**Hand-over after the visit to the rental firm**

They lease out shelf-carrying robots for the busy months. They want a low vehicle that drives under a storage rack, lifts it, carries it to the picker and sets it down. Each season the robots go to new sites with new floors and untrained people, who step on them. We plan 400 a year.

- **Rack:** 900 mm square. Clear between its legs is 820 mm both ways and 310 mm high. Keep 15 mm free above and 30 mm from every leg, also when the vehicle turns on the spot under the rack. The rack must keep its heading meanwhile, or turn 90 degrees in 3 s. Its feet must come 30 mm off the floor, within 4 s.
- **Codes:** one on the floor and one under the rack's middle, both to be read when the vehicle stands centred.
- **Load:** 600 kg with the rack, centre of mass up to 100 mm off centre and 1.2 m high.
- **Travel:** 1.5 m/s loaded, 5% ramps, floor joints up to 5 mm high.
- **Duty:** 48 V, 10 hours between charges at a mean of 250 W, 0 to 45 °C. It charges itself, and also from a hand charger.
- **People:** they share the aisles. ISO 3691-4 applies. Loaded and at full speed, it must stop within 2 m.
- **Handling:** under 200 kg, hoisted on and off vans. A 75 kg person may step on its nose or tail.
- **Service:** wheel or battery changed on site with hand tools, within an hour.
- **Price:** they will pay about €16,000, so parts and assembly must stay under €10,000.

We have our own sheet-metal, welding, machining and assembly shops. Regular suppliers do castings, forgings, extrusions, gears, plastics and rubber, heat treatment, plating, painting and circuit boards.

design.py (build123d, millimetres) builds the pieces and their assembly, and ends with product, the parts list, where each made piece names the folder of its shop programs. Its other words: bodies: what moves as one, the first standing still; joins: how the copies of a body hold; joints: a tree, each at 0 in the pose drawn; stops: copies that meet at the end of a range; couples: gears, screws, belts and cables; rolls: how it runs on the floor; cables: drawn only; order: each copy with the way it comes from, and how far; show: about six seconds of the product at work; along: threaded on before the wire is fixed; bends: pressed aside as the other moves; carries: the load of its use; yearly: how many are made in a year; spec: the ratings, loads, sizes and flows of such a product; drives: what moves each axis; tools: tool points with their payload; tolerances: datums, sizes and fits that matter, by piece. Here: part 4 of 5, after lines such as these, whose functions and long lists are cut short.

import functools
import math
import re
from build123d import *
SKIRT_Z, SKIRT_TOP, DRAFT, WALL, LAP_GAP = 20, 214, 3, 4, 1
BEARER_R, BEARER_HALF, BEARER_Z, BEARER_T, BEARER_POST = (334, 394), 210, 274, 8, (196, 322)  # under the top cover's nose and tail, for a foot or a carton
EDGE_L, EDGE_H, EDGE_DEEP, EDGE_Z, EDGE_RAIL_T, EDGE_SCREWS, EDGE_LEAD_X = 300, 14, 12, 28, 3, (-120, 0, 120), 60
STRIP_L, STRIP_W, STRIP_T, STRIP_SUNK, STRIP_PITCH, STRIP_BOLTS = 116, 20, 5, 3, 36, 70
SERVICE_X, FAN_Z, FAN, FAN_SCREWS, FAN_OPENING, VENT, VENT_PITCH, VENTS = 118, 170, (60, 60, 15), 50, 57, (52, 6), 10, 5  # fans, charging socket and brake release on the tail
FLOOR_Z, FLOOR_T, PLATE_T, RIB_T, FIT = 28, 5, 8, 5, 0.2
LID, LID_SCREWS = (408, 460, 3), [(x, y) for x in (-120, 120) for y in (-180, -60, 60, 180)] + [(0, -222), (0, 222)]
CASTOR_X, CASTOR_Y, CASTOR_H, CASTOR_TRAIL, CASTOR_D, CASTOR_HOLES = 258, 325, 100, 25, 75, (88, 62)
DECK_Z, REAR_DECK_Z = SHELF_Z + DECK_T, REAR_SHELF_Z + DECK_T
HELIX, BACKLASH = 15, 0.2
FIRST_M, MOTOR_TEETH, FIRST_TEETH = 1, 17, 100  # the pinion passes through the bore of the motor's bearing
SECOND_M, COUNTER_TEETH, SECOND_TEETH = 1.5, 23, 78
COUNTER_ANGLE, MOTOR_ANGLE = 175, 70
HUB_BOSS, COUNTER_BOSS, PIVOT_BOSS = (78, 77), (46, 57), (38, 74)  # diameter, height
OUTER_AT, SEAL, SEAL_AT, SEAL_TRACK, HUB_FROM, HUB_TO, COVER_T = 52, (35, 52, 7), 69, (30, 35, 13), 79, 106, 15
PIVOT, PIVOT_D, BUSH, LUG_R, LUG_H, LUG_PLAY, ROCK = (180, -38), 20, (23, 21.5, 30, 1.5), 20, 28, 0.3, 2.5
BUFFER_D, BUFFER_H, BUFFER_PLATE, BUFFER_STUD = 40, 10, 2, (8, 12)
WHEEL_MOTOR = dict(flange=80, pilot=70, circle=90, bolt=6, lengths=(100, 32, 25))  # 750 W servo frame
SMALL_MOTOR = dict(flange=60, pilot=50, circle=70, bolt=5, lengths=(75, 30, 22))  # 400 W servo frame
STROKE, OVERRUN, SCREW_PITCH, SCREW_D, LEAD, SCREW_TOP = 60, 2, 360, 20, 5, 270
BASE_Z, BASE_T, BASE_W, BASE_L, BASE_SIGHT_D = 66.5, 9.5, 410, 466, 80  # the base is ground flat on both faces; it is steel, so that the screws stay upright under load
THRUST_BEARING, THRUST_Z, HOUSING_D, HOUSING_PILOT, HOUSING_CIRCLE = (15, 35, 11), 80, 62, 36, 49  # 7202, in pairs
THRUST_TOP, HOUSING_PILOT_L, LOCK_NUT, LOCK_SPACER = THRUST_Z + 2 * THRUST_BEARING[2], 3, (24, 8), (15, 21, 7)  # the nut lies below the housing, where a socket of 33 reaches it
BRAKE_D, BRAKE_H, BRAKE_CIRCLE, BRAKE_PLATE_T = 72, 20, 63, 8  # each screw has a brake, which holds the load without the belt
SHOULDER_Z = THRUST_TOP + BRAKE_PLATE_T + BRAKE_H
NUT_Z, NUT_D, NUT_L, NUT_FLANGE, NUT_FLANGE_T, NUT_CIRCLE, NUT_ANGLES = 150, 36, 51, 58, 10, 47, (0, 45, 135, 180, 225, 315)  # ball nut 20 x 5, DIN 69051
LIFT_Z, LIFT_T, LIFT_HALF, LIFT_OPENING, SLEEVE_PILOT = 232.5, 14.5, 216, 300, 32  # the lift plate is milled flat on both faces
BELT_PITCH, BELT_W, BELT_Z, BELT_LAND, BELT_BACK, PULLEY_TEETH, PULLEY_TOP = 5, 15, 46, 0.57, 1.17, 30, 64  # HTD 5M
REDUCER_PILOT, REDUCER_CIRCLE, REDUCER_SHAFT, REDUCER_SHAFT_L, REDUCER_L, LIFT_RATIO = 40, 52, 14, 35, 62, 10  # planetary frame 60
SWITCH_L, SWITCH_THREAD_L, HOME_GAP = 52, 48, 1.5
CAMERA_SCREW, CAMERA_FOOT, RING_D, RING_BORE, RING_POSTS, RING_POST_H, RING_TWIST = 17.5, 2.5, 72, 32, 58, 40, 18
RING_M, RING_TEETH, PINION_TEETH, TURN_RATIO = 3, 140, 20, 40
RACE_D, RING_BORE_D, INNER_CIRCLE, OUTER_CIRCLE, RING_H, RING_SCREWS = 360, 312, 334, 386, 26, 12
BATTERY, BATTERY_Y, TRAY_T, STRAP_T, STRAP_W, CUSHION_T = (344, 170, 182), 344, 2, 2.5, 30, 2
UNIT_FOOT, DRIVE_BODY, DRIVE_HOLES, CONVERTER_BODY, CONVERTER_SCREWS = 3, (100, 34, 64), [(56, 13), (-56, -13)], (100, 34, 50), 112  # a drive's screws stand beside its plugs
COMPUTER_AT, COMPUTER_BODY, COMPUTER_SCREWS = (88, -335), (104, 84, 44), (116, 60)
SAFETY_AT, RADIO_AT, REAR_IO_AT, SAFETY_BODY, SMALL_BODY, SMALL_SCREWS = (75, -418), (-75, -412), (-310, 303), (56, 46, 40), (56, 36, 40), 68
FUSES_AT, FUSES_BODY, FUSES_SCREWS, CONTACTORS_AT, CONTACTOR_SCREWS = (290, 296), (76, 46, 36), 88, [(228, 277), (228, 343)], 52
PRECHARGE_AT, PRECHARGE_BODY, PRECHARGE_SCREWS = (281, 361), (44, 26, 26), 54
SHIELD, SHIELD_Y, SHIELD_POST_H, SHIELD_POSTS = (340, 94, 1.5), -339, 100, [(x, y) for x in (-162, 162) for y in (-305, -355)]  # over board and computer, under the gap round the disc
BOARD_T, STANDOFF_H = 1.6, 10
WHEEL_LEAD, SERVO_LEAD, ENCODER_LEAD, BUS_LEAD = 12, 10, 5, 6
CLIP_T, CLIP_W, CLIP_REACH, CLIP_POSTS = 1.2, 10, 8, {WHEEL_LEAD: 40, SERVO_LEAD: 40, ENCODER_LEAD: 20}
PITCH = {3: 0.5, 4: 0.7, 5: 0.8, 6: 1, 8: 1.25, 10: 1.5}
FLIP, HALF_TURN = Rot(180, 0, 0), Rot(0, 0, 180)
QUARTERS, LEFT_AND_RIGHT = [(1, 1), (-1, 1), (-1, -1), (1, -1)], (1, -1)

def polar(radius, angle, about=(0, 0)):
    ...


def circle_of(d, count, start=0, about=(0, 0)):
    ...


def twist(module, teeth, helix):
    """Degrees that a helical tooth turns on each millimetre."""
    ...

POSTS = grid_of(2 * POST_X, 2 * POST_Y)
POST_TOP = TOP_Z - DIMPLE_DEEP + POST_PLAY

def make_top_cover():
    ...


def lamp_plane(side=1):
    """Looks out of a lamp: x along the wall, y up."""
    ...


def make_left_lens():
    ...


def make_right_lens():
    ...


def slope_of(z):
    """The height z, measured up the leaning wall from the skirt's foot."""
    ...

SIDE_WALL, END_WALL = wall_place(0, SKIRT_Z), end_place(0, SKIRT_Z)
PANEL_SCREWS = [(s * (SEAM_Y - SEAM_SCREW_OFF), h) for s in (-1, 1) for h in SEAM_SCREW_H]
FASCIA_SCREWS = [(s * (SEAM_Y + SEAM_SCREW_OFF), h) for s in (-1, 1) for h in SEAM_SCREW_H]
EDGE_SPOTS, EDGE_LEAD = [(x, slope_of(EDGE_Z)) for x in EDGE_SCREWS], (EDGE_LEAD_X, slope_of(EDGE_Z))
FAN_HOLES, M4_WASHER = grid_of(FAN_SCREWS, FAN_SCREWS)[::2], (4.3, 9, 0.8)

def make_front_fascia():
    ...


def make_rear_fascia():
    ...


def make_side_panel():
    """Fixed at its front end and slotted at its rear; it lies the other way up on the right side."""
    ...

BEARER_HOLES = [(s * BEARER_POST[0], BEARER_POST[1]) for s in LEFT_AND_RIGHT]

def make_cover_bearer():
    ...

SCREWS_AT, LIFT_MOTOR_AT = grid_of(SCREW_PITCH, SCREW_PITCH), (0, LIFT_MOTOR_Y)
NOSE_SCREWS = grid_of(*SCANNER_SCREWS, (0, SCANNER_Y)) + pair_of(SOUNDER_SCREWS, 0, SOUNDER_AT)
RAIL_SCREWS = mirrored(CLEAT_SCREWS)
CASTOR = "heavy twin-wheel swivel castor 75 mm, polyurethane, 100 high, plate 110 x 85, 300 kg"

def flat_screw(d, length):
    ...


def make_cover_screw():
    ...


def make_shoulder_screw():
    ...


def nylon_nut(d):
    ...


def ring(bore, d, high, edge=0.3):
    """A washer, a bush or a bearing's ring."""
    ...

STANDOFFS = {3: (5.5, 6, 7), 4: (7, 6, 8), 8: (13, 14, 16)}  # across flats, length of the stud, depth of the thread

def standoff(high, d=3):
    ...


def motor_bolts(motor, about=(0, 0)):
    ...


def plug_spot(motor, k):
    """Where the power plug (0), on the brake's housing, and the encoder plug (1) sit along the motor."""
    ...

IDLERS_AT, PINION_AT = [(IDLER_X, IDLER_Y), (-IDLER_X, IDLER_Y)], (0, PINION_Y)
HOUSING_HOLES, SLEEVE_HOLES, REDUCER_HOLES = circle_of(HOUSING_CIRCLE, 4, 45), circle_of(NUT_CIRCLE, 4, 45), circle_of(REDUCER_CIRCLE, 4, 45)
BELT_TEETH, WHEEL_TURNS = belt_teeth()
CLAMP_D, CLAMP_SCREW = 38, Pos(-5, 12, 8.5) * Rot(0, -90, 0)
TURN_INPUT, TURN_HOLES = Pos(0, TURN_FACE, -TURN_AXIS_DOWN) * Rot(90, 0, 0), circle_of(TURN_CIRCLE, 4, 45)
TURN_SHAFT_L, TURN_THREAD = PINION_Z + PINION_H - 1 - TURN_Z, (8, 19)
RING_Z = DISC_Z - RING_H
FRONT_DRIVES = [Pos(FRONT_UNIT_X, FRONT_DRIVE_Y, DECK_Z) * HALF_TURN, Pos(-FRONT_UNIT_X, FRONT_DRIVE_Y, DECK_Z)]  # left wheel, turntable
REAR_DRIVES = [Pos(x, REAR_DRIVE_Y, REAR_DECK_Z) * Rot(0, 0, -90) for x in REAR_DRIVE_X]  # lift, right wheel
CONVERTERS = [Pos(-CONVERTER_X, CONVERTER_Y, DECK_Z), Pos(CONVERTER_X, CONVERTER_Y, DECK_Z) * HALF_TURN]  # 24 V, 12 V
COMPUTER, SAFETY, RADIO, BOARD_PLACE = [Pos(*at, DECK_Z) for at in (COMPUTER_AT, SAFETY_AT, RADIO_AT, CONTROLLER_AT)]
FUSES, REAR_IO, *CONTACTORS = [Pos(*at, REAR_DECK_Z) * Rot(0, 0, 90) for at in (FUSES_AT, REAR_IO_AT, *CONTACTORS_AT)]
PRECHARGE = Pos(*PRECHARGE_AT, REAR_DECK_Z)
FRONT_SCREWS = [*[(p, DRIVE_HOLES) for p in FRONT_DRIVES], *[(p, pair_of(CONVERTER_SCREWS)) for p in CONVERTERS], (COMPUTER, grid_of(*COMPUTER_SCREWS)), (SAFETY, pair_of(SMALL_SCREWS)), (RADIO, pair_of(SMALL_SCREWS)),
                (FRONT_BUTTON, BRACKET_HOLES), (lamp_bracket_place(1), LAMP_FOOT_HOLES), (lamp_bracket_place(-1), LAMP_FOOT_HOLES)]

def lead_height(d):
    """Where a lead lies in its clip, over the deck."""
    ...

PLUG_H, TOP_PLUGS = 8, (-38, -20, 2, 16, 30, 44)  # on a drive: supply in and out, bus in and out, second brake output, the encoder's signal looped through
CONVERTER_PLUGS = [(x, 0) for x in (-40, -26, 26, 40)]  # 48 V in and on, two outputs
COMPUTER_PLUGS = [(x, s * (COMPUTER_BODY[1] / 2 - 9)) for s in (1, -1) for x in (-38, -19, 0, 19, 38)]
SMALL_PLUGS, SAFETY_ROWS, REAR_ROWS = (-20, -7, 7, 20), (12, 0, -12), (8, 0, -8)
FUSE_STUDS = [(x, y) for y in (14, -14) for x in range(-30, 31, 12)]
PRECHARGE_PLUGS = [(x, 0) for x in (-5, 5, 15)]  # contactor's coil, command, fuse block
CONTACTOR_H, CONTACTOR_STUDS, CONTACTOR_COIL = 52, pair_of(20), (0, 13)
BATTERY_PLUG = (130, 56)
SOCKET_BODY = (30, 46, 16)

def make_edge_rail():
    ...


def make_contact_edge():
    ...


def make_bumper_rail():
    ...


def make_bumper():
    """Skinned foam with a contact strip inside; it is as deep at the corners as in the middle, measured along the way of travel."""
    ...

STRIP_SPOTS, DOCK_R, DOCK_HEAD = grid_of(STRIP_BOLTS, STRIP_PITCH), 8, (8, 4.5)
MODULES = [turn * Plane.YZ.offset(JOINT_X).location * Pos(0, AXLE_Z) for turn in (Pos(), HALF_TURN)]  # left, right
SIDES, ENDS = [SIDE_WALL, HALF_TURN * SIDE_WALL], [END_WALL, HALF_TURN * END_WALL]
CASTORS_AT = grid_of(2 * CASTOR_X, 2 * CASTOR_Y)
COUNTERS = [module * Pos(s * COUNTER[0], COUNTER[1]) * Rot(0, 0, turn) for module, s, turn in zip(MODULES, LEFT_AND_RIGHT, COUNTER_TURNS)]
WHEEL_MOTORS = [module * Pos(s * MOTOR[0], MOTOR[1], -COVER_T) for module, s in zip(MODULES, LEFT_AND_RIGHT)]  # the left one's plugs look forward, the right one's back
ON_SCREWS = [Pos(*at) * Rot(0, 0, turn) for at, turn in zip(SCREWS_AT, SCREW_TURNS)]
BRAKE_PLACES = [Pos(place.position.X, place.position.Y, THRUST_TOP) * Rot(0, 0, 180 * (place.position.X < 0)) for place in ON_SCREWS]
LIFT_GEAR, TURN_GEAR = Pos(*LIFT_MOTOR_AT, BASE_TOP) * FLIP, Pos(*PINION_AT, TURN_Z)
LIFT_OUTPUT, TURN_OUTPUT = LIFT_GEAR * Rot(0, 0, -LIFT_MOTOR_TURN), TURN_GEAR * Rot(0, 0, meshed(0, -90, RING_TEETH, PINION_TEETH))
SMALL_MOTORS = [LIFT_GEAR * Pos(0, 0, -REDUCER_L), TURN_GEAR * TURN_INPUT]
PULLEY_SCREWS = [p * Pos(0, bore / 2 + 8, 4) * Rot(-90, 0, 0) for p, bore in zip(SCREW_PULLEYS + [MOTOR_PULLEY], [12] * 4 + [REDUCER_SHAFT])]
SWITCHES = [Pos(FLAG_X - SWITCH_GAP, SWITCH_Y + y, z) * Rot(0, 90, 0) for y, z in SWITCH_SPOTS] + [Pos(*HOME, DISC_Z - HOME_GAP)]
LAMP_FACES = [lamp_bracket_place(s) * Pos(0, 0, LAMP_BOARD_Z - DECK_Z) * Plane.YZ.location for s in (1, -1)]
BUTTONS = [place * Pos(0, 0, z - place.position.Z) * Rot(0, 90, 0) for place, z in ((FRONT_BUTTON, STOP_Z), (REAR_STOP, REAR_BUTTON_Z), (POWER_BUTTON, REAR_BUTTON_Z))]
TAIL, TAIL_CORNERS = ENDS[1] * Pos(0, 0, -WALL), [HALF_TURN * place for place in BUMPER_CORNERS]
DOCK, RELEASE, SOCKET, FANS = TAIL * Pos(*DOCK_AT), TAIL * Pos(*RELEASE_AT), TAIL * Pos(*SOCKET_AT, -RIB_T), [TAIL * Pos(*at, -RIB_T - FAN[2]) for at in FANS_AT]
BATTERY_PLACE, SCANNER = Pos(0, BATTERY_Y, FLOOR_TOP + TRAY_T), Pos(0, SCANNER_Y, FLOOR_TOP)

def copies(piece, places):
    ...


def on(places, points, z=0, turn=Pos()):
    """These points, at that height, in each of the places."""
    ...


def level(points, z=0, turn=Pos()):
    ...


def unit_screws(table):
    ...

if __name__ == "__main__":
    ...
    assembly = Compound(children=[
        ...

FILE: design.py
        *copies(standoff(BEARER_Z - REAR_DECK_Z, 8), level(BEARER_HOLES, REAR_DECK_Z)),  # Rear bearer standoff
        *copies(make_cover_bearer(), [turn * Pos(0, 0, BEARER_Z) for turn in (HALF_TURN, Pos())]),  # Cover bearer
        *copies(flat_screw(8, 20), on([HALF_TURN, Pos()], BEARER_HOLES, BEARER_Z + BEARER_T)),  # Bearer screw
        *copies(make_side_panel(), [SIDES[0] * Pos(0, 0, -WALL), SIDES[1] * Pos(0, SKIRT_TOP - SKIRT_Z, -WALL) * HALF_TURN]),  # Side panel
        Pos() * make_front_fascia(),  # Front fascia-1
        HALF_TURN * make_rear_fascia(),  # Rear fascia-1
        lamp_plane().location * make_left_lens(),  # Left lens-1
        lamp_plane(-1).location * make_right_lens(),  # Right lens-1
        *copies(flat_screw(4, 10), on(SIDES[:1], PANEL_SCREWS[:2] + FASCIA_SCREWS) + on(SIDES[1:], PANEL_SCREWS[2:] + FASCIA_SCREWS)),  # Panel screw
        *copies(make_shoulder_screw(), on(SIDES[:1], PANEL_SCREWS[2:], -WALL) + on(SIDES[1:], PANEL_SCREWS[:2], -WALL)),  # Panel shoulder screw
        END_WALL * Pos(0, slope_of(EDGE_Z)) * make_edge_rail(),  # Contact edge rail-1
        HALF_TURN * make_bumper_rail(),  # Bumper rail-1
        *copies(flat_screw(4, 16), on(TAIL_CORNERS, [(0, 0)], EDGE_RAIL_T)),  # Bumper screw
        *copies(ring(*M4_WASHER, 0.1), on(TAIL_CORNERS, [(0, 0)], -WALL, FLIP)),  # Bumper washer
        *copies(nylon_nut(4), on(TAIL_CORNERS, [(0, 0)], -WALL - M4_WASHER[2], FLIP)),  # Bumper nut
        *copies(flat_screw(4, 12), on(ENDS, EDGE_SPOTS, EDGE_RAIL_T)),  # Edge screw
        END_WALL * Pos(0, slope_of(EDGE_Z)) * make_contact_edge(),  # Contact edge-1
        HALF_TURN * make_bumper(),  # Bumper cushion-1
        Pos() * make_top_cover(),  # Top cover-1
        *copies(ring(6.4, 15, 1.6), level(POSTS, POST_TOP)),  # Cover washer
        *copies(make_cover_screw(), level(POSTS, POST_TOP + 1.6)),  # Cover screw
    ])


# ---------------------------------------------------------------- Product

def made(folder, material, finish):
    return {"folder": folder, "material": material, "finish": finish}


def bought(name, material, finish, grams, *threads, **more):
    return {"bought": name, "material": material, "finish": finish, "grams": grams, **({"threads": list(threads)} if threads else {}), **more}


def thread(d, start, end, male=False, pitch=None):
    return {"male": male, "d": d, "pitch": pitch or PITCH[d], "from": list(start), "to": list(end)}


def threads_in(points, d, z0, z1, place=Pos()):
    return [thread(d, (place * Pos(*p, z0)).position, (place * Pos(*p, z1)).position) for p in points]


def bearing(name, label, grams):
    return {f"{name} {which} ring": bought(label, "bearing steel", "bright steel", share * grams) for which, share in (("inner", 0.3), ("outer", 0.7))}


def servo(name, label, grams):
    looks = (("stator", "aluminium 6063", "black paint"), ("rotor", "steel", "bright steel"), ("brake", "steel", "dark grey paint"), ("encoder", "PA6", "black plastic"))
    return {f"{name} {part}": bought(label, material, finish, g) for (part, material, finish), g in zip(looks, grams)}


def standoffs(high, d=3):
    (_, stud, deep), (metal, finish) = STANDOFFS[d], ("brass", "brass") if d < 8 else ("steel", "zinc steel")
    return bought(f"{metal} hexagon spacer M{d}, {high} high, with a {stud} mm stud", metal, finish, round((0.022 if d < 8 else 0.018) * d * d * high, 1),
                  thread(d, (0, 0, 0), (0, 0, -stud), True), thread(d, (0, 0, high), (0, 0, high - deep)))


S235, S355, ALU, FRAME = "mild steel S235", "structural steel S355", "aluminium 6061-T6", "dark grey paint"
BALL_SCREW = "ball screw and nut 20 x 5, thread 140 long, 15.2 kN"
LIFT_REDUCER, TURN_REDUCER = "planetary reducer, frame 60, 10:1", "right-angle planetary reducer, frame 90, 40:1, 110 N m, 2400 N radial"
HOLDING_BRAKE = "flat spring-applied brake 24 V 12 W, 3.2 N m, 72 across, with a keyed hub of bore 15"
SLEWING_RING = "sealed four-point ball slewing ring bearing, raceway 360, outer gear of module 3 with 140 teeth"
IDLER, STOP, EDGE = "smooth belt idler 36 x 18 on a ball bearing stud", "emergency stop switch for a 22 mm hole, red latching mushroom of 40 mm, two break contacts", "safety contact edge 14 x 12, 300 long, with its rail"
BUMPER = "safety bumper 700 long, 24 x 35, on a rail bent to the contour; switches after 3 mm, with 20 mm of overtravel"
BUFFER = "rubber buffer 40 x 10, 70 Shore A, on a steel plate with a stud M8 x 12"
CLAMP_THREAD = threads_in([(0, 0)], 4, -5.8, -18, CLAMP_SCREW)
PULLEY_THREAD = lambda bore: thread(5, (0, bore / 2, 4), (0, 16.5, 4))
SCREWS = {
    "ISO4762 M3x6": ["Camera screw", "Ring light screw", "Board screw"],
    "ISO4762 M4x8": ["Front unit screw", "Power unit screw", "Rear unit screw", "Clip screw", "Shield screw", "Scanner screw"],
    "ISO4762 M4x12": ["Fitting screw", "Flag screw with thread lock", "Charging block screw", "Reducer clamp screw"],
    "ISO4762 M4x20": ["Fan screw"], "ISO4762 M4x25": ["Brake screw with thread lock"], "ISO4762 M5x12": ["Keeper screw with thread lock"], "ISO4762 M5x20": ["Reducer screw", "Servo screw"],
    "ISO4762 M6x12": ["Deck screw"], "ISO4762 M6x16": ["Strap screw with thread lock"],
    "ISO4762 M6x20": ["Case screw", "Wheel motor screw with thread lock", "Ball nut screw", "Tail screw"],
    "ISO4762 M6x25": ["Block screw", "Guide screw", "Sleeve screw"],
    "ISO4762 M8x16": ["Castor screw with thread lock"], "ISO4762 M8x20": ["Idler screw", "Post screw with thread lock", "Adapter screw with thread lock"],
    "ISO4762 M8x30": ["Slider screw", "Ring screw", "Arm screw with thread lock"], "ISO4762 M10x25": ["Base screw"],
    "ISO10642 M4x8": ["Lid screw with thread lock"], "ISO10642 M4x10": ["Panel screw"], "ISO10642 M4x12": ["Edge screw"], "ISO10642 M4x16": ["Bumper screw"],
    "ISO10642 M6x12": ["Rail screw with thread lock"], "ISO10642 M6x20": ["Turn reducer screw with thread lock", "Floor screw with thread lock"], "ISO10642 M6x45": ["Brake plate screw"],
    "ISO10642 M8x20": ["Post cap screw with thread lock", "Disc screw with thread lock", "Pinion screw with thread lock", "Bearer screw"], "ISO10642 M10x25": ["Wheel screw with thread lock"],
    "ISO7380 M6x16": ["Cover screw"], "ISO4026 M5x8": ["Pulley set screw with thread lock"], "ISO4026 M6x40": ["Jack screw with thread lock"],
    "ISO10511 M4": ["Bumper nut"], "ISO7040 M5": ["Contact nut"], "ISO2338 6x20": ["Case dowel", "Ring dowel"], "ISO7089 M8": ["Adapter washer"], "ISO7089 M4": ["Fan washer", "Bumper washer"],
}
PIECES = {
    "Top cover": made("top_cover", "ABS", "#1478d2 paint"),
    "Front fascia": made("front_fascia", "ABS", "#141414 plastic"),
    "Rear fascia": made("rear_fascia", "ABS", "#141414 plastic"),
    "Side panel": made("side_panel", "ABS", "#141414 plastic"),
    "Left lens": made("left_lens", "PC", "#d9cdb9 plastic"),  # opal
    "Right lens": made("right_lens", "PC", "#d9cdb9 plastic"),
    "Cover post": made("cover_post", ALU, "aluminium"),
    **{name: made(name.lower().replace(" ", "_"), S355, FRAME) for name in ("Floor", "Bulkhead", "Rear bulkhead", "Castor plate", "Rail cleat", "Castor arm")},
    **{name: made(name.lower().replace(" ", "_"), S235, FRAME) for name in ("Lift boss", "Pivot lug", "Bay rib", "Rear bay rib", "Battery tray", "Rear shelf", "Nose plate", "Tail plate", "Tail foot")},
    "Side rail": made("side_rail", ALU, FRAME),
    "Gear case": made("gear_case", "aluminium A356", "grey paint"),
    "Right gear case": made("right_gear_case", "aluminium A356", "grey paint"),
    "Gear cover": made("gear_cover", ALU, "aluminium"),
    "Right gear cover": made("right_gear_cover", ALU, "aluminium"),
    "Wheel shaft": made("wheel_shaft", "alloy steel 42CrMo4", "bright steel"),
    "Countershaft": made("countershaft", "case-hardening steel 16MnCr5", "bright steel"),
    "First gear": made("first_gear", "case-hardening steel 16MnCr5", "grey steel"),
    "Second gear": made("second_gear", "case-hardening steel 16MnCr5", "grey steel"),
    "Wheel hub": made("wheel_hub", "ductile iron", "grey paint"),
    "Tread": made("tread", "TPU", "#8a3b1c rubber"),
    "Wheel washer": made("wheel_washer", "free-cutting steel 11SMnPb30", "zinc steel"),
    "Pivot pin": made("pivot_pin", "steel C45", "bright steel"),
    "Pin keeper": made("pin_keeper", S235, "zinc steel"),
    "Lift base": made("lift_base", S355, "zinc steel"),
    "Lift plate": made("lift_plate", ALU, "aluminium"),
    "Bearing housing": made("bearing_housing", ALU, "aluminium"),
    "Brake plate": made("brake_plate", S235, "zinc steel"),
    "Turn adapter": made("turn_adapter", S355, "zinc steel"),
    "Nut sleeve": made("nut_sleeve", ALU, "aluminium"),
    "Guide post": made("guide_post", "steel C45", "bright steel"),
    "Guide sleeve": made("guide_sleeve", ALU, "aluminium"),
    "Post cap": made("post_cap", "free-cutting steel 11SMnPb30", "zinc steel"),
    "Tension slider": made("tension_slider", S235, "zinc steel"),
    "Tension block": made("tension_block", S235, "zinc steel"),
    "Pinion": made("pinion", "steel C45", "grey steel"),
    "Pinion washer": made("pinion_washer", "free-cutting steel 11SMnPb30", "zinc steel"),
    "Disc": made("disc", ALU, "#1e1e22 paint"),
    "Disc guard": made("disc_guard", "aluminium 5052-H32", "#1e1e22 paint"),
    "Friction pad": made("friction_pad", "rubber NBR", "#2e2e33 rubber"),
    "Camera window": made("camera_window", "acrylic", "clear"),
    **{name: made(name.lower().replace(" ", "_"), "steel DC01", "zinc steel") for name in ("Switch bracket", "Switch flag", "Lamp bracket", "Battery strap")},
    "Button bracket": made("button_bracket", S355, "zinc steel"),  # for a blow on the stop button
    "Rear button bracket": made("rear_button_bracket", S355, "zinc steel"),
    "Camera bridge": made("camera_bridge", "aluminium 5052-H32", "aluminium"),
    "Drip shield": made("drip_shield", "aluminium 5052-H32", "aluminium"),
    **{name: made(name.lower().replace(" ", "_"), ALU, "aluminium") for name in ("Front deck", "Power deck", "Drive deck", "Belt lid", "Cover bearer")},
    "Strap cushion": made("strap_cushion", "foam", "black foam"),
    "Charging block": made("charging_block", "acetal (POM)", "black plastic"),
    "Charging contact": made("charging_contact", "copper", "silver"),
    "Motion controller board": made("controller_board", "FR4", "green plastic"),
    "Lamp board": made("lamp_board", "FR4", "white plastic"),
    "Ring light board": made("ring_light_board", "FR4", "white plastic"),

    **{name: {"bought": size} for size, names in SCREWS.items() for name in names},
    "Contact bolt": {"bought": "ISO10642 M5x25", "material": "brass", "finish": "brass"},  # it carries the charging current to the ring lug
    "Castor top": bought(CASTOR, "steel", "zinc steel", 520), "Castor fork": bought(CASTOR, "steel", "zinc steel", 600), "Castor wheels": bought(CASTOR, "polyurethane", "#8a3b1c rubber", 680),
    **bearing("Outer wheel bearing", "sealed ball bearing 6007, 35 x 62 x 14", 155),
    **bearing("Inner wheel bearing", "sealed ball bearing 6905, 25 x 42 x 9", 42),
    **bearing("Thrust bearing", "sealed angular contact ball bearing 7202, 15 x 35 x 11", 45),
    "Countershaft bearing inner ring": {"bought": "BEARING 6002"}, "Countershaft bearing outer ring": {"bought": "BEARING 6002"},
    "Shaft seal": bought("rotary shaft seal 35 x 52 x 7, type A, nbr", "rubber NBR", "black rubber", 14),
    "Seal track": bought("hardened inner ring IR 30 x 35 x 13, plunge-ground as a sealing surface", "bearing steel", "bright steel", 25),
    "Pivot bush": bought("steel-backed PTFE collar bush, bore 20, outside 23, 21.5 long", "steel, lined with bronze and PTFE", "bronze", 20),
    "Guide bush": bought("plain bronze bush 20 x 26 x 50 with graphite plugs", "bronze", "bronze", 90),
    **{name: bought(f"parallel key DIN6885 A {size}", "steel C45", "bright steel", grams) for name, size, grams in (
        ("First gear key", "5 x 5 x 12", 2), ("Second gear key", "8 x 7 x 20", 8), ("Wheel key", "8 x 7 x 20", 8), ("Pulley key", "4 x 4 x 20", 2.4), ("Reducer key", "5 x 5 x 20", 3.7),
        ("Brake key", "5 x 5 x 16", 2.9), ("Pinion key", "6 x 6 x 28", 7.5))},
    **servo("Wheel motor", "brushless servo motor 48 V 750 W, 2.4 N m, 3000 rpm, frame 80, pinion shaft, with 3 N m brake and sine-cosine safety encoder", (1900, 1000, 620, 130)),
    **servo("Servo", "brushless servo motor 48 V 400 W, 1.27 N m, 3000 rpm, frame 60, with 1.5 N m brake and multi-turn absolute encoder", (900, 450, 380, 90)),
    "Lift reducer housing": bought(LIFT_REDUCER, "steel", "aluminium", 640, *threads_in(REDUCER_HOLES, 5, 0, -12), *threads_in(motor_bolts(SMALL_MOTOR), 5, -REDUCER_L, 13 - REDUCER_L)),
    "Lift reducer output": bought(LIFT_REDUCER, "steel", "bright steel", 200), "Lift reducer sun": bought(LIFT_REDUCER, "steel", "bright steel", 110, *CLAMP_THREAD),
    "Turn reducer housing": bought(TURN_REDUCER, "steel", "aluminium", 2700, *threads_in(TURN_HOLES, 6, 0, -14), *threads_in(motor_bolts(SMALL_MOTOR), 5, 0, 13, TURN_INPUT)),
    "Turn reducer output": bought(TURN_REDUCER, "steel", "bright steel", 780, *threads_in([(0, 0)], TURN_THREAD[0], TURN_SHAFT_L, TURN_SHAFT_L - TURN_THREAD[1])), "Turn reducer input": bought(TURN_REDUCER, "steel", "bright steel", 220, *CLAMP_THREAD),
    "Ball screw": bought(BALL_SCREW, "bearing steel", "bright steel", 450, thread(SCREW_D, (0, 0, SHOULDER_Z), (0, 0, SCREW_TOP), True, LEAD), thread(15, (0, 0, PULLEY_TOP), (0, 0, THRUST_Z), True, 1)),
    "Ball nut": bought(BALL_SCREW, "bearing steel", "grey steel", 338, thread(SCREW_D, (0, 0, 0), (0, 0, NUT_L), False, LEAD)),
    "Bearing lock nut": bought("self-locking slotted bearing nut M15 x 1 with nylon insert", "steel", "zinc steel", 14, thread(15, (0, 0, 0), (0, 0, LOCK_NUT[1]), False, 1)),
    "Lock nut spacer": bought("ground steel spacer sleeve 15 x 21 x 7", "steel", "bright steel", 9),
    "Holding brake": bought(HOLDING_BRAKE, "steel", "dark grey paint", 400), "Holding brake hub": bought(HOLDING_BRAKE, "steel", "grey steel", 90),
    "Panel shoulder screw": bought("low-head shoulder screw M4, shoulder 5.5 x 4.3, hexagon socket", "steel", "blackened steel", 3, thread(4, (0, 0, 0), (0, 0, -RIB_T - 1), True)),
    "Screw pulley": bought("timing pulley HTD 5M, 30 teeth, 15 mm belt, bore 12, keyway", "aluminium 6061", "aluminium", 98, PULLEY_THREAD(12)),
    "Motor pulley": bought("timing pulley HTD 5M, 30 teeth, 15 mm belt, bore 14, keyway", "aluminium 6061", "aluminium", 95, PULLEY_THREAD(14)),
    "Lift belt": bought(f"timing belt HTD 5M, 5 mm pitch, 15 wide, endless, {BELT_PITCH * len(BELT_TEETH)} long", "rubber", "black rubber", 95, flexible=True),

    "Idler stud": bought(IDLER, "steel", "blackened steel", 65, *threads_in([(0, 0)], 8, BASE_Z, BASE_Z - 16)), "Idler roller": bought(IDLER, "steel", "bright steel", 90),
    "Slewing ring inner race": bought(SLEWING_RING, "bearing steel", "grey steel", 5000),
    "Slewing ring gear": bought(SLEWING_RING, "bearing steel", "grey steel", 7100, *threads_in(circle_of(OUTER_CIRCLE, RING_SCREWS), 8, RING_H, RING_H - 18)),
    "Post washer": bought("heavy washer DIN 6340, 8.4 x 23 x 4", "steel", "blackened steel", 11), "Cover washer": bought("washer 6.4 x 15 x 1.6", "steel", "blackened steel", 1.8),
    "Proximity switch": bought("inductive proximity switch M12 x 1, 24 V, factor 1, range 4 mm, PNP", "brass", "nickel", 28, thread(12, (0, 0, -SWITCH_THREAD_L), (0, 0, 0), True, 1)),  # it sees the aluminium disc as far as steel
    "Switch nut": bought("thin sensor nut M12 x 1, 17 across flats", "brass", "nickel", 4, thread(12, (0, 0, 0), (0, 0, 4), False, 1)),
    "Cable duct": bought("slotted wiring duct 25 x 25", "PVC", "grey plastic", 30), "Grommet": bought("rubber grommet for a 24 mm hole in a 6 mm plate", "rubber", "black rubber", 4),
    "Code camera": bought("USB code-reading camera 5 V 2 W with wide lens", "aluminium", "black paint", 90),
    "Ring light standoff": standoffs(RING_POST_H), "Board standoff": standoffs(STANDOFF_H), "Motor clip standoff": standoffs(CLIP_POSTS[WHEEL_LEAD], 4), "Encoder clip standoff": standoffs(CLIP_POSTS[ENCODER_LEAD], 4),
    "Shield standoff": standoffs(SHIELD_POST_H, 4), "Front bearer standoff": standoffs(BEARER_Z - DECK_Z, 8), "Rear bearer standoff": standoffs(BEARER_Z - REAR_DECK_Z, 8),
    **{f"{name} lead clip": bought(f"screw-down nylon cable clamp for a lead of {d} mm", "PA6", "black plastic", grams) for name, d, grams in (("Motor", WHEEL_LEAD, 1), ("Turn", SERVO_LEAD, 0.9), ("Encoder", ENCODER_LEAD, 0.6))},
    "Contact sleeve": bought("brass spacer sleeve 5.3 x 8 x 9", "brass", "brass", 2.2), "Contact washer": bought("large brass washer 5.3 x 15 x 1.2", "brass", "brass", 1.6),
    "Laser scanner": bought("safety laser scanner 24 V 6 W, type 3, PL d, eight switchable protective fields to 3 m, with two OSSD outputs, control inputs and Ethernet", "PC", "yellow plastic", 600),
    "Warning sounder": bought("piezo sounder 24 V 0.5 W, 90 dB, with flange", "ABS", "black plastic", 14), "Fan": bought("axial fan 60 x 15, 24 V 2 W", "PBT-GF30", "black plastic", 35),
    "Servo drive": bought("servo drive 48 V, 25 A, 60 A peak, CANopen, with 24 V brake outputs, encoder loop-through, safe stop 1, safe torque off and safe brake control", "aluminium", "#30343a paint", 380),
    "Control converter": bought("DC-DC converter 48 V to 24 V, 150 W", "aluminium", "aluminium", 340), "Computer converter": bought("DC-DC converter 48 V to 12 V, 60 W", "aluminium", "aluminium", 280),
    "Navigation computer": bought("fanless navigation computer 12 V 20 W", "aluminium", "#44484e paint", 650),
    "Safety controller": bought("two-channel safety controller 24 V with speed and direction monitor for two encoders", "PC", "yellow plastic", 170), "Rear terminal unit": bought("CAN input and output unit 24 V with safety loop terminals", "PC", "grey plastic", 120),
    "Radio": bought("Wi-Fi client 12 V 3 W with two aerials", "ABS", "black plastic", 140),
    "Fuse block": bought("distribution block 58 V with main fuse 100 A and five branch fuses", "PA6", "black plastic", 260),
    "Drive contactor": bought("sealed DC contactor 100 A, coil 24 V with diode, with auxiliary contact", "PA6", "black plastic", 190), "Charge contactor": bought("sealed DC contactor 50 A, coil 24 V with diode, with auxiliary contact", "PA6", "black plastic", 170),
    "Pre-charge unit": bought("pre-charge module 58 V with 47 ohm resistor and relay", "PA6", "black plastic", 60),
    "Charging socket": bought("keyed finger-proof two-pole panel socket 60 V 50 A with pilot contact, for a hand charger, neck M22", "PA6", "grey plastic", 40, thread(22, (0, 0, 0.5), (0, 0, RIB_T + 6.5), True, 1.5)),
    "Brake release button": bought("short push button switch 22 mm, momentary, 24 V", "PA6", "blue plastic", 14, thread(22, (0, 0, -13), (0, 0, -0.5), True, 1.5)),
    "Battery": bought("lithium-ion battery pack 48 V 70 Ah, 13 x 14 cells 21700, with protection board, thermistors and CAN", "steel", "#27406e paint", 26000),
    "Emergency stop body": bought(STOP, "PA6", "black plastic", 14, thread(22, (0, 0, -13), (0, 0, -0.5), True, 1.5)), "Emergency stop head": bought(STOP, "PA6", "#b01820 plastic", 14),
    "Power button": bought("push button switch 22 mm, flush, for power and reset", "PA6", "green plastic", 18, thread(22, (0, 0, -13), (0, 0, -0.5), True, 1.5)),
    "Button nut": bought("fixing ring nut M22 x 1.5", "PA6", "grey plastic", 4, thread(22, (0, 0, 0), (0, 0, 6), False, 1.5)),
    "Button contact block": bought("clip-on contact block, two poles, 24 V 3 A", "PA6", "grey plastic", 28),
    "Contact edge rail": bought(EDGE, "aluminium", "black paint", 26), "Contact edge": bought(EDGE, "rubber EPDM", "#18181a rubber", 22),
    "Bumper rail": bought(BUMPER, "aluminium", "black paint", 130), "Bumper cushion": bought(BUMPER, "polyurethane foam", "#18181a rubber", 190),
    "Buffer stud": bought(BUFFER, "steel", "zinc steel", 24, thread(BUFFER_STUD[0], (0, 0, 0), (0, 0, -BUFFER_STUD[1]), True)), "Buffer rubber": bought(BUFFER, "rubber NR", "black rubber", 12),
}


def nos(name, *numbers):
    return [f"{name}-{k}" for k in numbers]


def run(name, first, last):
    return nos(name, *range(first, last + 1))


def share(name, k, count):
    """The copies that belong to the k-th module or unit."""
    return run(name, (k - 1) * count + 1, k * count)


def each(k, *names):
    return [f"{name}-{k}" for name in names]


def rings(name, k):
    return each(k, f"{name} inner ring", f"{name} outer ring")


def motor_parts(name, k):
    return each(k, f"{name} stator", f"{name} rotor", f"{name} brake", f"{name} encoder")


def point(place, x=0, y=0, z=0):
    return tuple((place * Pos(x, y, z)).position)


def way(place, x=0, y=0, z=1):
    return tuple((place * Pos(x, y, z)).position - place.position)


X, Y, Z, MINUS_X, MINUS_Y, MINUS_Z = (1, 0, 0), (0, 1, 0), (0, 0, 1), (-1, 0, 0), (0, -1, 0), (0, 0, -1)
HANDS, FOUR = ((1, "left"), (2, "right")), (1, 2, 3, 4)
CASES, COVERS = ("Gear case-1", "Right gear case-1"), ("Gear cover-1", "Right gear cover-1")

BODIES = {
    "chassis": ["Floor-1"],
    "lift": ["Lift plate-1", *run("Ball nut", 1, 4), *run("Nut sleeve", 1, 4), *run("Ball nut screw", 1, 24), *run("Guide sleeve", 1, 4), *run("Guide bush", 1, 4), *run("Guide screw", 1, 12),
             *run("Sleeve screw", 1, 16), "Switch flag-1", *run("Flag screw with thread lock", 1, 2), "Turn reducer housing-1", "Turn adapter-1",
             *[copy for name in ("Adapter washer", "Adapter screw with thread lock", "Turn reducer screw with thread lock") for copy in run(name, 1, 4)], *each(2, "Servo stator", "Servo brake", "Servo encoder"),
             *run("Servo screw", 5, 8), "Slewing ring inner race-1", *run("Ring dowel", 1, 2), *run("Ring screw", 1, RING_SCREWS), "Proximity switch-4", *nos("Switch nut", 7, 8)],
    "turntable": [*each(1, "Disc", "Disc guard", "Friction pad", "Camera window", "Slewing ring gear"), *run("Disc screw with thread lock", 1, RING_SCREWS)],
    "pinion": each(1, "Pinion", "Pinion key", "Pinion washer", "Pinion screw with thread lock", "Turn reducer output"),
    "turn rotor": ["Servo rotor-2", "Turn reducer input-1", "Reducer clamp screw-2"],
    "lift output": [*each(1, "Lift reducer output", "Reducer key", "Motor pulley"), "Pulley set screw with thread lock-5"],
    "lift rotor": ["Servo rotor-1", "Lift reducer sun-1", "Reducer clamp screw-1"],
}
JOINTS = [
    {"name": "lift", "type": "slide", "on": "chassis", "moves": "lift", "at": (0, 0, LIFT_Z), "axis": Z, "range": [-OVERRUN, STROKE + OVERRUN]},  # the controller uses 0 to 60
    {"name": "turntable", "type": "hinge", "on": "lift", "moves": "turntable", "at": (0, 0, RING_Z + RING_H / 2), "axis": Z},
    {"name": "pinion", "type": "hinge", "on": "lift", "moves": "pinion", "at": point(TURN_GEAR), "axis": Z},
    {"name": "turn rotor", "type": "hinge", "on": "lift", "moves": "turn rotor", "at": point(SMALL_MOTORS[1]), "axis": Y},
    {"name": "lift output", "type": "hinge", "on": "chassis", "moves": "lift output", "at": point(LIFT_GEAR), "axis": Z},
    {"name": "lift rotor", "type": "hinge", "on": "chassis", "moves": "lift rotor", "at": point(SMALL_MOTORS[0]), "axis": Z},
]
COUPLES = [
    {"follows": "pinion", "drive": "turntable", "ratio": -RING_TEETH / PINION_TEETH, "between": ["Pinion-1", "Slewing ring gear-1"]},
    {"follows": "turn rotor", "drive": "pinion", "ratio": TURN_RATIO, "between": ["Turn reducer input-1", "Turn reducer output-1"], "unit": True},
]
STOPS = [{"joint": "lift", "at": -OVERRUN, "between": ["Guide sleeve-1", "Guide post-1"]}, {"joint": "lift", "at": STROKE + OVERRUN, "between": ["Guide sleeve-1", "Post cap-1"]}]
WHEELS = []
WELDS = ([("Floor-1", name) for name in run("Lift boss", 1, 4) + run("Pivot lug", 1, 4) + run("Bay rib", 1, 2) + run("Rear bay rib", 1, 2) + run("Rail cleat", 1, 4) + each(1, "Bulkhead", "Rear bulkhead", "Battery tray", "Nose plate")]
         + [("Bulkhead-1", name) for name in run("Bay rib", 1, 2) + run("Castor plate", 1, 2) + nos("Rail cleat", 2, 3)]
         + [("Rear bulkhead-1", name) for name in run("Rear bay rib", 1, 2) + run("Rear shelf", 1, 2) + nos("Rail cleat", 1, 4) + run("Pivot lug", 1, 4)]
         + [pair for k in (1, 2) for pair in (each(k, "Castor plate", "Bay rib"), each(k, "Rear shelf", "Rear bay rib"), (f"Castor plate-{k}", f"Rail cleat-{4 - k}"), ("Tail plate-1", f"Tail foot-{k}"))]
         + [("Disc-1", "Disc guard-1")])  # MAG fillets, the cleats' from inboard only; the guard in MIG stitches (wire 5356) inside the disc's rim, and the T6 disc is sized for half its yield
GLUED = [("Left lens-1", "Front fascia-1"), ("Right lens-1", "Front fascia-1"), ("Friction pad-1", "Disc-1"), ("Camera window-1", "Disc-1"), ("Strap cushion-1", "Battery strap-1")]  # elastic adhesive
PRESSED = [("Ring dowel-1", "Lift plate-1"), ("Ring dowel-2", "Lift plate-1"), ("Grommet-1", "Front deck-1")]  # the grommet is held by its two lips
OTHER_JOINS = [["Button contact block-1", "Emergency stop body-1", "clamp"], ["Button contact block-2", "Emergency stop body-2", "clamp"], ["Button contact block-3", "Power button-1", "clamp"],  # they clip on, as sold
               ["Lift reducer sun-1", "Servo rotor-1", "clamp"], ["Turn reducer input-1", "Servo rotor-2", "clamp"]]

for (k, hand), module, case, cover in zip(HANDS, MODULES, CASES, COVERS):
    rocker, wheel, counter, rotor = [f"{hand} {name}" for name in ("rocker", "wheel", "countershaft", "rotor")]
    BODIES[rocker] = [case, cover, *each(k, "Shaft seal", "Outer wheel bearing outer ring", "Inner wheel bearing outer ring", "Wheel motor stator", "Wheel motor brake", "Wheel motor encoder", "Castor arm", "Castor top", "Buffer stud", "Buffer rubber"),
                      *share("Case dowel", k, 2), *share("Case screw", k, 6), *share("Countershaft bearing outer ring", k, 2), *share("Wheel motor screw with thread lock", k, 4), *share("Pivot bush", k, 2),
                      *share("Arm screw with thread lock", k, 4), *share("Castor screw with thread lock", k, 4)]
    BODIES[wheel] = each(k, "Wheel shaft", "Second gear", "Second gear key", "Outer wheel bearing inner ring", "Inner wheel bearing inner ring", "Seal track", "Wheel key", "Wheel hub", "Tread", "Wheel washer", "Wheel screw with thread lock")
    BODIES[counter] = each(k, "Countershaft", "First gear", "First gear key") + share("Countershaft bearing inner ring", k, 2)
    BODIES[rotor] = each(k, "Wheel motor rotor")
    JOINTS += [{"name": rocker, "type": "hinge", "on": "chassis", "moves": rocker, "at": point(module, LEFT_AND_RIGHT[k - 1] * PIVOT[0], PIVOT[1], PIVOT_BOSS[1] / 2), "axis": X, "range": [-ROCK, ROCK]},  # it follows an uneven floor
               *[{"name": body, "type": "hinge", "on": rocker, "moves": body, "at": at, "axis": X} for body, at in ((wheel, point(module, z=OUTER_AT)), (counter, point(COUNTERS[k - 1])), (rotor, point(WHEEL_MOTORS[k - 1], z=-45)))]]
    COUPLES += [{"follows": counter, "drive": wheel, "ratio": -SECOND_TEETH / COUNTER_TEETH, "between": each(k, "Countershaft", "Second gear")},
                {"follows": rotor, "drive": counter, "ratio": -FIRST_TEETH / MOTOR_TEETH, "between": each(k, "Wheel motor rotor", "First gear")}]
    STOPS += [{"joint": rocker, "at": at, "between": [f"Castor arm-{k}", "Rear bulkhead-1"]} for at in (ROCK, -ROCK)]
    WHEELS.append([wheel, f"Tread-{k}"])
    PRESSED += [each(k, name, "Wheel shaft") for name in ("Second gear", "Outer wheel bearing inner ring", "Inner wheel bearing inner ring", "Seal track", "Wheel hub")] + [each(k, "First gear", "Countershaft")]
    PRESSED += [(name, case) for name in [f"Shaft seal-{k}"] + share("Case dowel", k, 2) + share("Pivot bush", k, 2)] + [(name, f"Countershaft-{k}") for name in share("Countershaft bearing inner ring", k, 2)]
    OTHER_JOINS += [[f"Tread-{k}", f"Wheel hub-{k}", "overmould"], [*each(k, "Buffer rubber", "Buffer stud"), "glue"]]  # the buffer is sold bonded to its plate

for k, screw_at, castor_at in zip(FOUR, SCREWS_AT, CASTORS_AT):
    screw, swivel, roller = f"screw {k}", f"castor {k} swivel", f"castor {k} wheels"
    BODIES[screw] = (each(k, "Ball screw", "Lock nut spacer", "Bearing lock nut", "Pulley key", "Screw pulley", "Pulley set screw with thread lock", "Holding brake hub", "Brake key")
                     + nos("Thrust bearing inner ring", k, k + 4))
    BODIES[swivel], BODIES[roller] = each(k, "Castor fork"), each(k, "Castor wheels")
    JOINTS += [{"name": screw, "type": "hinge", "on": "chassis", "moves": screw, "at": (*screw_at, THRUST_Z + THRUST_BEARING[2]), "axis": Z},
               {"name": swivel, "type": "hinge", "on": {n: f"{hand} rocker" for n, hand in HANDS}.get(k, "chassis"), "moves": swivel, "at": (*castor_at, CASTOR_H - 15), "axis": Z},
               {"name": roller, "type": "hinge", "on": swivel, "moves": roller, "at": (castor_at[0], castor_at[1] + CASTOR_TRAIL, CASTOR_D / 2), "axis": X}]
    COUPLES.append({"follows": screw, "drive": "lift", "ratio": -360 / LEAD, "between": each(k, "Ball screw", "Ball nut"), "unit": True})
    COUPLES.append({"follows": "lift output", "drive": screw, "between": ["Motor pulley-1", f"Screw pulley-{k}"], "belt": "Lift belt-1"})
    WHEELS.append([roller, f"Castor wheels-{k}"])
    PRESSED.append(each(k, "Guide bush", "Guide sleeve"))

COUPLES.append({"follows": "lift rotor", "drive": "lift output", "ratio": LIFT_RATIO, "between": ["Lift reducer sun-1", "Lift reducer output-1"], "unit": True})
for k, at in enumerate(IDLERS_AT, 1):
    BODIES[f"idler {k}"] = each(k, "Idler roller")
    JOINTS.append({"name": f"idler {k}", "type": "hinge", "on": "chassis", "moves": f"idler {k}", "at": (*at, BELT_Z), "axis": Z})
    COUPLES.append({"follows": f"idler {k}", "drive": f"screw {2 * k}", "between": [f"Idler roller-{k}", f"Screw pulley-{2 * k}"], "belt": "Lift belt-1", "crossed": True})


# ---- Order of assembly
# Service: the top cover lifts off past the disc after four screws; then the four lifting eyes are free. Rear fascia and tail come off, the strap is slackened,
# and the battery slides out backward with the disc in place. With the disc off, drives, boards, plugs, motors and the belt's jack screw are reached from above.
# A wheel or a pivot pin is drawn out behind its side panel and side rail, and the wheel's seal is changed from outside. The belt is changed from below, through the floor behind its lid;
# meanwhile the lift stands on its lower stops, which keeps the four screws in time.

def put(names, direction=Z, travel=80, **more):
    return {"put": [names] if isinstance(names, str) else names, "from": direction, "travel": travel, **more}


def group(name, steps, direction=Z, travel=400, **more):
    """Built on the bench, then put in."""
    return [{"group": name, "steps": steps}, put("@" + name, direction, travel, **more)]


def first(names):
    return {"put": [names] if isinstance(names, str) else names}


def helix_lead(module, teeth, helix):
    return 360 / twist(module, teeth, helix)


def drive_module(k, module):
    out, inward, key_side, counter_key = way(module), way(module, z=-1), way(module, 1, 0, 0), way(COUNTERS[k - 1], 1, 0, 0)
    return [
        first(CASES[k - 1]), put(f"Pivot bush-{2 * k - 1}", inward), put(f"Pivot bush-{2 * k}", out), put(share("Case dowel", k, 2), inward),
        *group(f"gear set {k}", [  # held in mesh, the two shafts slide in together
            first(f"Wheel shaft-{k}"), put(f"Second gear key-{k}", key_side), put(f"Second gear-{k}", inward), put(rings("Inner wheel bearing", k), inward), put(rings("Outer wheel bearing", k), out), put(f"Seal track-{k}", out),
            *group(f"countershaft {k}", [first(f"Countershaft-{k}"), put(f"First gear key-{k}", counter_key), put(f"First gear-{k}", inward), put(rings("Countershaft bearing", 2 * k), inward),
                                         put(rings("Countershaft bearing", 2 * k - 1), out)], (0, *polar(1, COUNTER_ANGLE)), 60)], inward, 140),
        put(f"Shaft seal-{k}", out),
        put(f"Wheel key-{k}", key_side, 100), *group(f"wheel {k}", [first(f"Wheel hub-{k}"), {"put": [f"Tread-{k}"], "in_place": "poured"}], out, 80),  # the tread is injection moulded onto the hub
        put(f"Wheel washer-{k}", out), put(f"Wheel screw with thread lock-{k}", out),  # the case is still open, so the shaft's inner end stands on the anvil while the hub is pressed on
        put(COVERS[k - 1], inward), put(share("Case screw", k, 6), inward),  # packed with grease, the joint face sealed with liquid gasket
        put(motor_parts("Wheel motor", k), inward, 60, lead=helix_lead(FIRST_M, MOTOR_TEETH, -HELIX), at=point(WHEEL_MOTORS[k - 1])), put(share("Wheel motor screw with thread lock", k, 4), inward, 200),
    ]


def castor(k):
    return [put(each(k, "Castor top", "Castor fork", "Castor wheels"), MINUS_Z, 120), put(share("Castor screw with thread lock", k, 4), MINUS_Z, 120)]


def screw_unit(k):
    key_side = way(ON_SCREWS[k - 1], 1, 0, 0)
    return [put(f"Bearing housing-{k}"), put(rings("Thrust bearing", k)), put(rings("Thrust bearing", k + 4)),
            put(f"Brake plate-{k}"), put(share("Brake plate screw", k, 4)), put(each(k, "Holding brake", "Holding brake hub")), put(share("Brake screw with thread lock", k, 4)),
            *group(f"screw unit {k}", [first(each(k, "Ball screw", "Ball nut")), put(f"Nut sleeve-{k}", Z, 150), put(share("Ball nut screw", k, 6), MINUS_Z, 150), put(f"Brake key-{k}", key_side, 30)], Z, 120),
            put(f"Lock nut spacer-{k}", MINUS_Z), put(f"Bearing lock nut-{k}", MINUS_Z), put(f"Pulley key-{k}", key_side, 30), put(f"Screw pulley-{k}", MINUS_Z), put(f"Pulley set screw with thread lock-{k}", way(PULLEY_SCREWS[k - 1]), 30)]


def button(k, names):
    out, back = way(BUTTONS[k - 1]), way(BUTTONS[k - 1], z=-1)
    return [put(names, out, 40), put(f"Button nut-{k}", back, 15), put(f"Button contact block-{k}", back, 8)]


def switch(k):
    out, back = way(SWITCHES[k - 1]), way(SWITCHES[k - 1], z=-1)
    return [*group(f"switch {k}", [first(f"Proximity switch-{k}"), put(f"Switch nut-{2 * k - 1}", out, 40)], out, 60), put(f"Switch nut-{2 * k}", back, 30)]


ORDER = [
    *group("chassis", [first("Floor-1"), put(run("Lift boss", 1, 4)), put(run("Pivot lug", 1, 4)), put("Battery tray-1"), put(each(1, "Bulkhead", "Rear bulkhead")), put(run("Bay rib", 1, 2) + run("Rear bay rib", 1, 2)),
                       put(run("Castor plate", 1, 2) + run("Rear shelf", 1, 2)), put(run("Rail cleat", 1, 2), X), put(run("Rail cleat", 3, 4), MINUS_X), put("Nose plate-1", MINUS_Y)])[:1], first("@chassis"),
    *castor(3), *castor(4),
    *group("lift unit", [
        first("Lift base-1"),
        put(each(1, "Lift reducer housing", "Lift reducer output", "Lift reducer sun")), put(run("Reducer screw", 1, 4), MINUS_Z), put(motor_parts("Servo", 1)), put(run("Servo screw", 1, 4), Z, 160), put("Reducer clamp screw-1", way(SMALL_MOTORS[0] * CLAMP_SCREW), 50),
        put("Reducer key-1", way(LIFT_OUTPUT, 1, 0, 0), 40), put("Motor pulley-1", MINUS_Z), put("Pulley set screw with thread lock-5", way(PULLEY_SCREWS[4]), 30),
        *[step for k in FOUR for step in screw_unit(k)],
        put(run("Guide post", 1, 4)), put(run("Post washer", 1, 4), MINUS_Z), put(run("Post screw with thread lock", 1, 4), MINUS_Z),
        put("Tension block-1"), put(run("Block screw", 1, 2)), put("Tension slider-1"), *[put(each(k, "Idler stud", "Idler roller"), MINUS_Z) for k in (1, 2)], put(["Slider screw-1", "Idler screw-1"]),
        {"put": ["Lift belt-1"], "in_place": "threaded"}, put("Jack screw with thread lock-1", Y, 50),  # the endless belt is laid round the pulleys, the four nuts at one height, and the slider's screw is tightened last
        *group("cameras", [first("Camera bridge-1"), put("Code camera-1"), put("Code camera-2", MINUS_Z, 120), put(run("Camera screw", 1, 2)), put(run("Camera screw", 3, 4), MINUS_Z, 120),
                           put(run("Ring light standoff", 1, 2)), put(run("Ring light standoff", 3, 4), MINUS_Z, 120), put("Ring light board-1"), put("Ring light board-2", MINUS_Z),
                           put(run("Ring light screw", 1, 2)), put(run("Ring light screw", 3, 4), MINUS_Z)], Z, 220),
        put(["Switch bracket-1", *run("Cable duct", 1, 2)], Z, 220), put(run("Fitting screw", 1, 10), Z, 220), *switch(1), *switch(2), *switch(3),
    ]),
    put(run("Base screw", 1, 4), Z, 220),
    put(run("Cover post", 1, 4), Z, 260), put(run("Floor screw with thread lock", 1, 4), MINUS_Z),
    *[step for k, module in enumerate(MODULES, 1) for step in (*group(f"drive module {k}", drive_module(k, module), Z, 300), put(f"Pivot pin-{k}", way(module), 160),
                                                               *group(f"castor arm {k}", [first(f"Castor arm-{k}"), *castor(k), put(each(k, "Buffer stud", "Buffer rubber"))], Y, 340), put(share("Arm screw with thread lock", k, 4), Z, 200))],
    put(run("Pin keeper", 1, 2), Z, 220), *[put(share("Keeper screw with thread lock", k, 2), way(module)) for k, module in enumerate(MODULES, 1)],
    *[put(names, way(side)) for k, side in enumerate(SIDES, 1) for names in (f"Side rail-{k}", share("Rail screw with thread lock", k, len(RAIL_SCREWS)))],
    put("Belt lid-1", MINUS_Z, 120), put(run("Lid screw with thread lock", 1, len(LID_SCREWS)), MINUS_Z, 120),
    put(each(1, "Laser scanner", "Warning sounder"), Z, 260), put(run("Scanner screw", 1, len(NOSE_SCREWS)), Z, 260),
    *group("front deck", [
        first("Front deck-1"), put("Grommet-1"),
        put([*run("Servo drive", 1, 2), *each(1, "Control converter", "Computer converter", "Navigation computer", "Safety controller", "Radio", "Button bracket"), *run("Lamp bracket", 1, 2), *run("Board standoff", 1, 4)], Z, 150),
        put(run("Front unit screw", 1, len(unit_screws(FRONT_SCREWS))), Z, 150), put("Motion controller board-1", Z, 150), put(run("Board screw", 1, 4), Z, 150),
        *[put(names, way(face)) for k, face in enumerate(LAMP_FACES) for names in (run("Board standoff", 5 + 2 * k, 6 + 2 * k), f"Lamp board-{k + 1}", run("Board screw", 5 + 2 * k, 6 + 2 * k))],
        *button(1, each(1, "Emergency stop body", "Emergency stop head"))], Z, 200),
    *group("power deck", [first("Power deck-1"), put("Rear button bracket-1"), put(run("Power unit screw", 1, 2)), *button(2, each(2, "Emergency stop body", "Emergency stop head")),
                          put(each(1, "Fuse block", "Drive contactor", "Charge contactor", "Pre-charge unit")), put(run("Power unit screw", 3, 10))], Z, 200),
    *group("drive deck", [first("Drive deck-1"), put("Rear button bracket-2"), put(run("Rear unit screw", 1, 2)), *button(3, "Power button-1"), put([*run("Servo drive", 3, 4), "Rear terminal unit-1"]), put(run("Rear unit screw", 3, 8))], Z, 200),
    put(run("Deck screw", 1, 6), Z, 200), put(run("Front bearer standoff", 1, 2) + run("Rear bearer standoff", 1, 2), Z, 200),
    put(run("Motor clip standoff", 1, 3) + run("Encoder clip standoff", 1, 3), Z, 150), put([*run("Motor lead clip", 1, 2), "Turn lead clip-1", *run("Encoder lead clip", 1, 3)], Z, 150), put(run("Clip screw", 1, 6), Z, 150),
    put(run("Shield standoff", 1, 4), Z, 150), put("Drip shield-1", Z, 150), put(run("Shield screw", 1, 4), Z, 150),
    *group("lift plate", [
        first("Lift plate-1"), put(run("Guide sleeve", 1, 4), MINUS_Z), put(run("Guide screw", 1, 12)), put(run("Guide bush", 1, 4), MINUS_Z), put("Switch flag-1", MINUS_Z), put(run("Flag screw with thread lock", 1, 2), MINUS_Z, 120),
        *group("turn drive", [first(each(1, "Turn reducer housing", "Turn reducer output", "Turn reducer input")), put(motor_parts("Servo", 2), Y), put(run("Servo screw", 5, 8), Y, 160),
                              put("Reducer clamp screw-2", way(SMALL_MOTORS[1] * CLAMP_SCREW), 50), put("Pinion key-1", way(TURN_OUTPUT, 1, 0, 0)), put("Turn adapter-1"), put(run("Turn reducer screw with thread lock", 1, 4))], MINUS_Z, 160),
        put(run("Adapter washer", 1, 4)), put(run("Adapter screw with thread lock", 1, 4)), *switch(4), put(run("Ring dowel", 1, 2))], Z, 200),
    put(run("Sleeve screw", 1, 16)), put(run("Post cap", 1, 4)), put(run("Post cap screw with thread lock", 1, 4)),  # sleeve and guide screws are tightened with the plate on its lower stops
    put(each(1, "Slewing ring inner race", "Slewing ring gear")), put(run("Ring screw", 1, RING_SCREWS)), put("Pinion-1"), put("Pinion washer-1"), put("Pinion screw with thread lock-1"),  # the adapter's screws are tightened when the backlash is set
    *group("disc", [first("Disc-1"), put("Disc guard-1", MINUS_Z), put("Friction pad-1"), put("Camera window-1", MINUS_Z)], Z, 100), put(run("Disc screw with thread lock", 1, RING_SCREWS)),
    put("Battery-1", Y, 240),
    *group("battery strap", [first("Battery strap-1"), put("Strap cushion-1", MINUS_Z, 120)], Z, 200), put(run("Strap screw with thread lock", 1, 2), Z, 200),
    *group("tail", [
        first("Tail plate-1"), put(run("Tail foot", 1, 2), MINUS_Y),
        *group("charging block", [first("Charging block-1"), *[put(run(name, 1, count), way(TAIL)) for name, count in (("Contact sleeve", 4), ("Charging contact", 2), ("Contact bolt", 4))],
                                  *[put(run(name, 1, 4), way(TAIL, z=-1)) for name in ("Contact washer", "Contact nut")]], way(TAIL), 80),
        put(run("Charging block screw", 1, 4), way(TAIL)), put("Brake release button-1", way(TAIL)), put(["Button nut-4", "Charging socket-1", *run("Fan", 1, 2)], way(TAIL, z=-1)),
        put("Button nut-5", way(TAIL)), *[put(run(name, 1, 4), way(TAIL, z=-1)) for name in ("Fan washer", "Fan screw")]], Y, 100),
    put(run("Tail screw", 1, 2), Z, 220), put(run("Cover bearer", 1, 2)), put(run("Bearer screw", 1, 4)),
    put("Side panel-1", X), put("Side panel-2", MINUS_X),
    *group("front fascia", [first("Front fascia-1"), put("Left lens-1", tuple(-lamp_plane().z_dir)), put("Right lens-1", tuple(-lamp_plane(-1).z_dir))], MINUS_Y, 280),
    *group("rear fascia", [first("Rear fascia-1"), put("Bumper rail-1", Y, 200),
                           *[put(f"Bumper {name}-{k}", way(place, z=s), 30) for k, place in enumerate(TAIL_CORNERS, 1) for name, s in (("screw", 1), ("washer", -1), ("nut", -1))]], Y, 280),
    *[put(share("Panel screw", k, 6) + share("Panel shoulder screw", k, 2), way(side)) for k, side in enumerate(SIDES, 1)],
    put("Contact edge rail-1", way(END_WALL)), *[put(share("Edge screw", k, 3), way(end)) for k, end in enumerate(ENDS, 1)], put("Contact edge-1", way(END_WALL)), put("Bumper cushion-1", Y, 200),
    put("Top cover-1", Z, 280), put(run("Cover washer", 1, 4)), put(run("Cover screw", 1, 4)),
]

# ---- Cables

BEND = 3.5  # a cable's bend radius, in diameters


def terminal(place, x, y, z, out=Z):
    """Where a cable leaves a plug, and which way."""
    return Vector(point(place, x, y, z)), Vector(way(place, *out))


def corners_of(start, route, end):
    """A route is a list of straight runs: "z205" runs to that height, "x" to the far plug's x, "x20y" to both at once;
    "+30" leaves the first plug by so much, and "-30" comes into the far one from so far."""
    corners, moves = [start[0]], route.split()
    lead_in = [end[0] - end[1] * float(moves.pop())] if moves[-1][0] == "-" else []
    goal = dict(zip("xyz", (lead_in + [end[0]])[0]))
    for move in moves:
        spot = dict(zip("xyz", corners[-1]))
        spot.update({axis: float(value or goal[axis]) for axis, value in re.findall(r"([xyz])(-?[\d.]*)", move)})
        corners.append(corners[-1] + start[1] * float(move) if move[0] == "+" else Vector(*spot.values()))
    return [p for p, after in zip(corners + lead_in, corners[1:] + lead_in + [end[0]]) if (p - after).length > 0.01] + [end[0]]


def cable(d, finish, start, route, end, body="chassis", held=0, free=0, grip=0):
    """Its first held bends ride on the body, and the next free ones hang loose as the slack for that body's joint; the last grip millimetres lie straight in a clip."""
    corners = corners_of(start, route, (end[0] + end[1] * grip, end[1]))
    through = [(body, *start)]
    for k, (a, b, c) in enumerate(zip(corners, corners[1:], corners[2:])):
        u, v = (b - a).normalized(), (c - b).normalized()
        half = math.radians(u.get_angle(v)) / 2
        run_in, bulge = BEND * d * math.tan(half), BEND * d * (1 / math.cos(half) - 1)
        if half > 0.01 and not held <= k < held + free:
            through += [(body if k < held else "chassis", *spot) for spot in ((b - u * run_in, u), (b + (v - u).normalized() * bulge, (u + v).normalized()), (b + v * run_in, v))]
    through += [("chassis", spot, -end[1]) for spot in (corners[-1], end[0])]
    spaced = [spot for spot, after in zip(through, through[1:]) if (spot[1] - after[1]).length > 1] + through[-1:]
    return {"d": d, "finish": finish, "through": [[name, tuple(at), tuple(heading)] for name, at, heading in spaced]}


def top_plugs(place, points, high):
    return [terminal(place, *p, high + PLUG_H) for p in points]


def motor_plugs(place, motor, angled=0):
    """Power with brake, and encoder."""
    return [terminal(place, -motor["flange"] / 2 - 7, (2 * k - 1) * angled, plug_spot(motor, k) + 10) if angled else terminal(place, -motor["flange"] / 2 - 16, 0, plug_spot(motor, k), MINUS_X) for k in (0, 1)]


def drive_plugs(place, lead):
    """The supply plugs take two single cores each, and the brake plug two leads."""
    ends = [terminal(place, DRIVE_BODY[0] / 2 + PLUG_H, 0, lead_height(d), X) for d in (lead, ENCODER_LEAD)]
    tops = top_plugs(place, [(x, y - 3) for x, ways in zip(TOP_PLUGS, ((4, -4), (4, -4), (0,), (0,), (4, -4), (0,))) for y in ways], DRIVE_BODY[2])
    return dict(zip(("motor", "encoder", "in +", "in -", "out +", "out -", "bus in", "bus out", "brake 1", "brake 2", "speed"), ends + tops))


LEFT_DRIVE, TURN_DRIVE, LIFT_DRIVE, RIGHT_DRIVE = map(drive_plugs, FRONT_DRIVES + REAR_DRIVES, (WHEEL_LEAD, SERVO_LEAD, SERVO_LEAD, WHEEL_LEAD))
LEFT_MOTOR, RIGHT_MOTOR = [motor_plugs(place, WHEEL_MOTOR) for place in WHEEL_MOTORS]
LIFT_MOTOR, TURN_MOTOR = [motor_plugs(place, SMALL_MOTOR, 9) for place in SMALL_MOTORS]
BRAKES = [terminal(place, -BRAKE_D / 2, 0, BRAKE_PLATE_T + BRAKE_H / 2, MINUS_X) for place in BRAKE_PLACES]
BRAKE_LINKS = [terminal(place, -BRAKE_D / 2, 0, BRAKE_PLATE_T + 2.5, MINUS_X) for place in BRAKE_PLACES]  # they join the rear two brakes, and the front two
PACK = [terminal(BATTERY_PLACE, BATTERY_PLUG[0] + side * 22, BATTERY_PLUG[1] + y, BATTERY[2] + 9, (side, 0, 0)) for side, y in ((1, -10), (1, 10), (-1, 0))]  # plus, minus, data
FUSE, STARTER = top_plugs(FUSES, FUSE_STUDS, FUSES_BODY[2]), top_plugs(PRECHARGE, PRECHARGE_PLUGS, PRECHARGE_BODY[2])
MAIN, CHARGE = [top_plugs(place, CONTACTOR_STUDS + [CONTACTOR_COIL], CONTACTOR_H) for place in CONTACTORS]
PACK_SIDE = terminal(CONTACTORS[1], CONTACTOR_STUDS[1][0], 5.5, CONTACTOR_H + PLUG_H / 2, Y)  # a second lug on the charge contactor's stud toward the fuse block
STRIPS = [terminal(DOCK, x - 2.5, y, -10, MINUS_X) for x, y in STRIP_SPOTS[1:3]]  # ring lugs lie under the nuts of the contacts' bolts, and aren't drawn
SOCKET_PLUS, SOCKET_MINUS, MINUS_LINK, PILOT = [terminal(SOCKET, s * SOCKET_BODY[0] / 2, y, RIB_T - 10, (s, 0, 0)) for s, y in ((-1, STRIP_PITCH / 2), (-1, -STRIP_PITCH / 2), (1, -STRIP_PITCH / 2), (1, 0))]
FAN_LEADS = [terminal(place, FAN[0] / 2, 0, FAN[2] / 2, X) for place in FANS]
RAIL_24, RAIL_12 = [top_plugs(place, CONVERTER_PLUGS, CONVERTER_BODY[2]) for place in CONVERTERS]
PORTS = top_plugs(COMPUTER, COMPUTER_PLUGS, COMPUTER_BODY[2])
SAFE, REAR = [top_plugs(place, [(x, y) for y in rows for x in SMALL_PLUGS], body[2]) for place, body, rows in ((SAFETY, SAFETY_BODY, SAFETY_ROWS), (REAR_IO, SMALL_BODY, REAR_ROWS))]
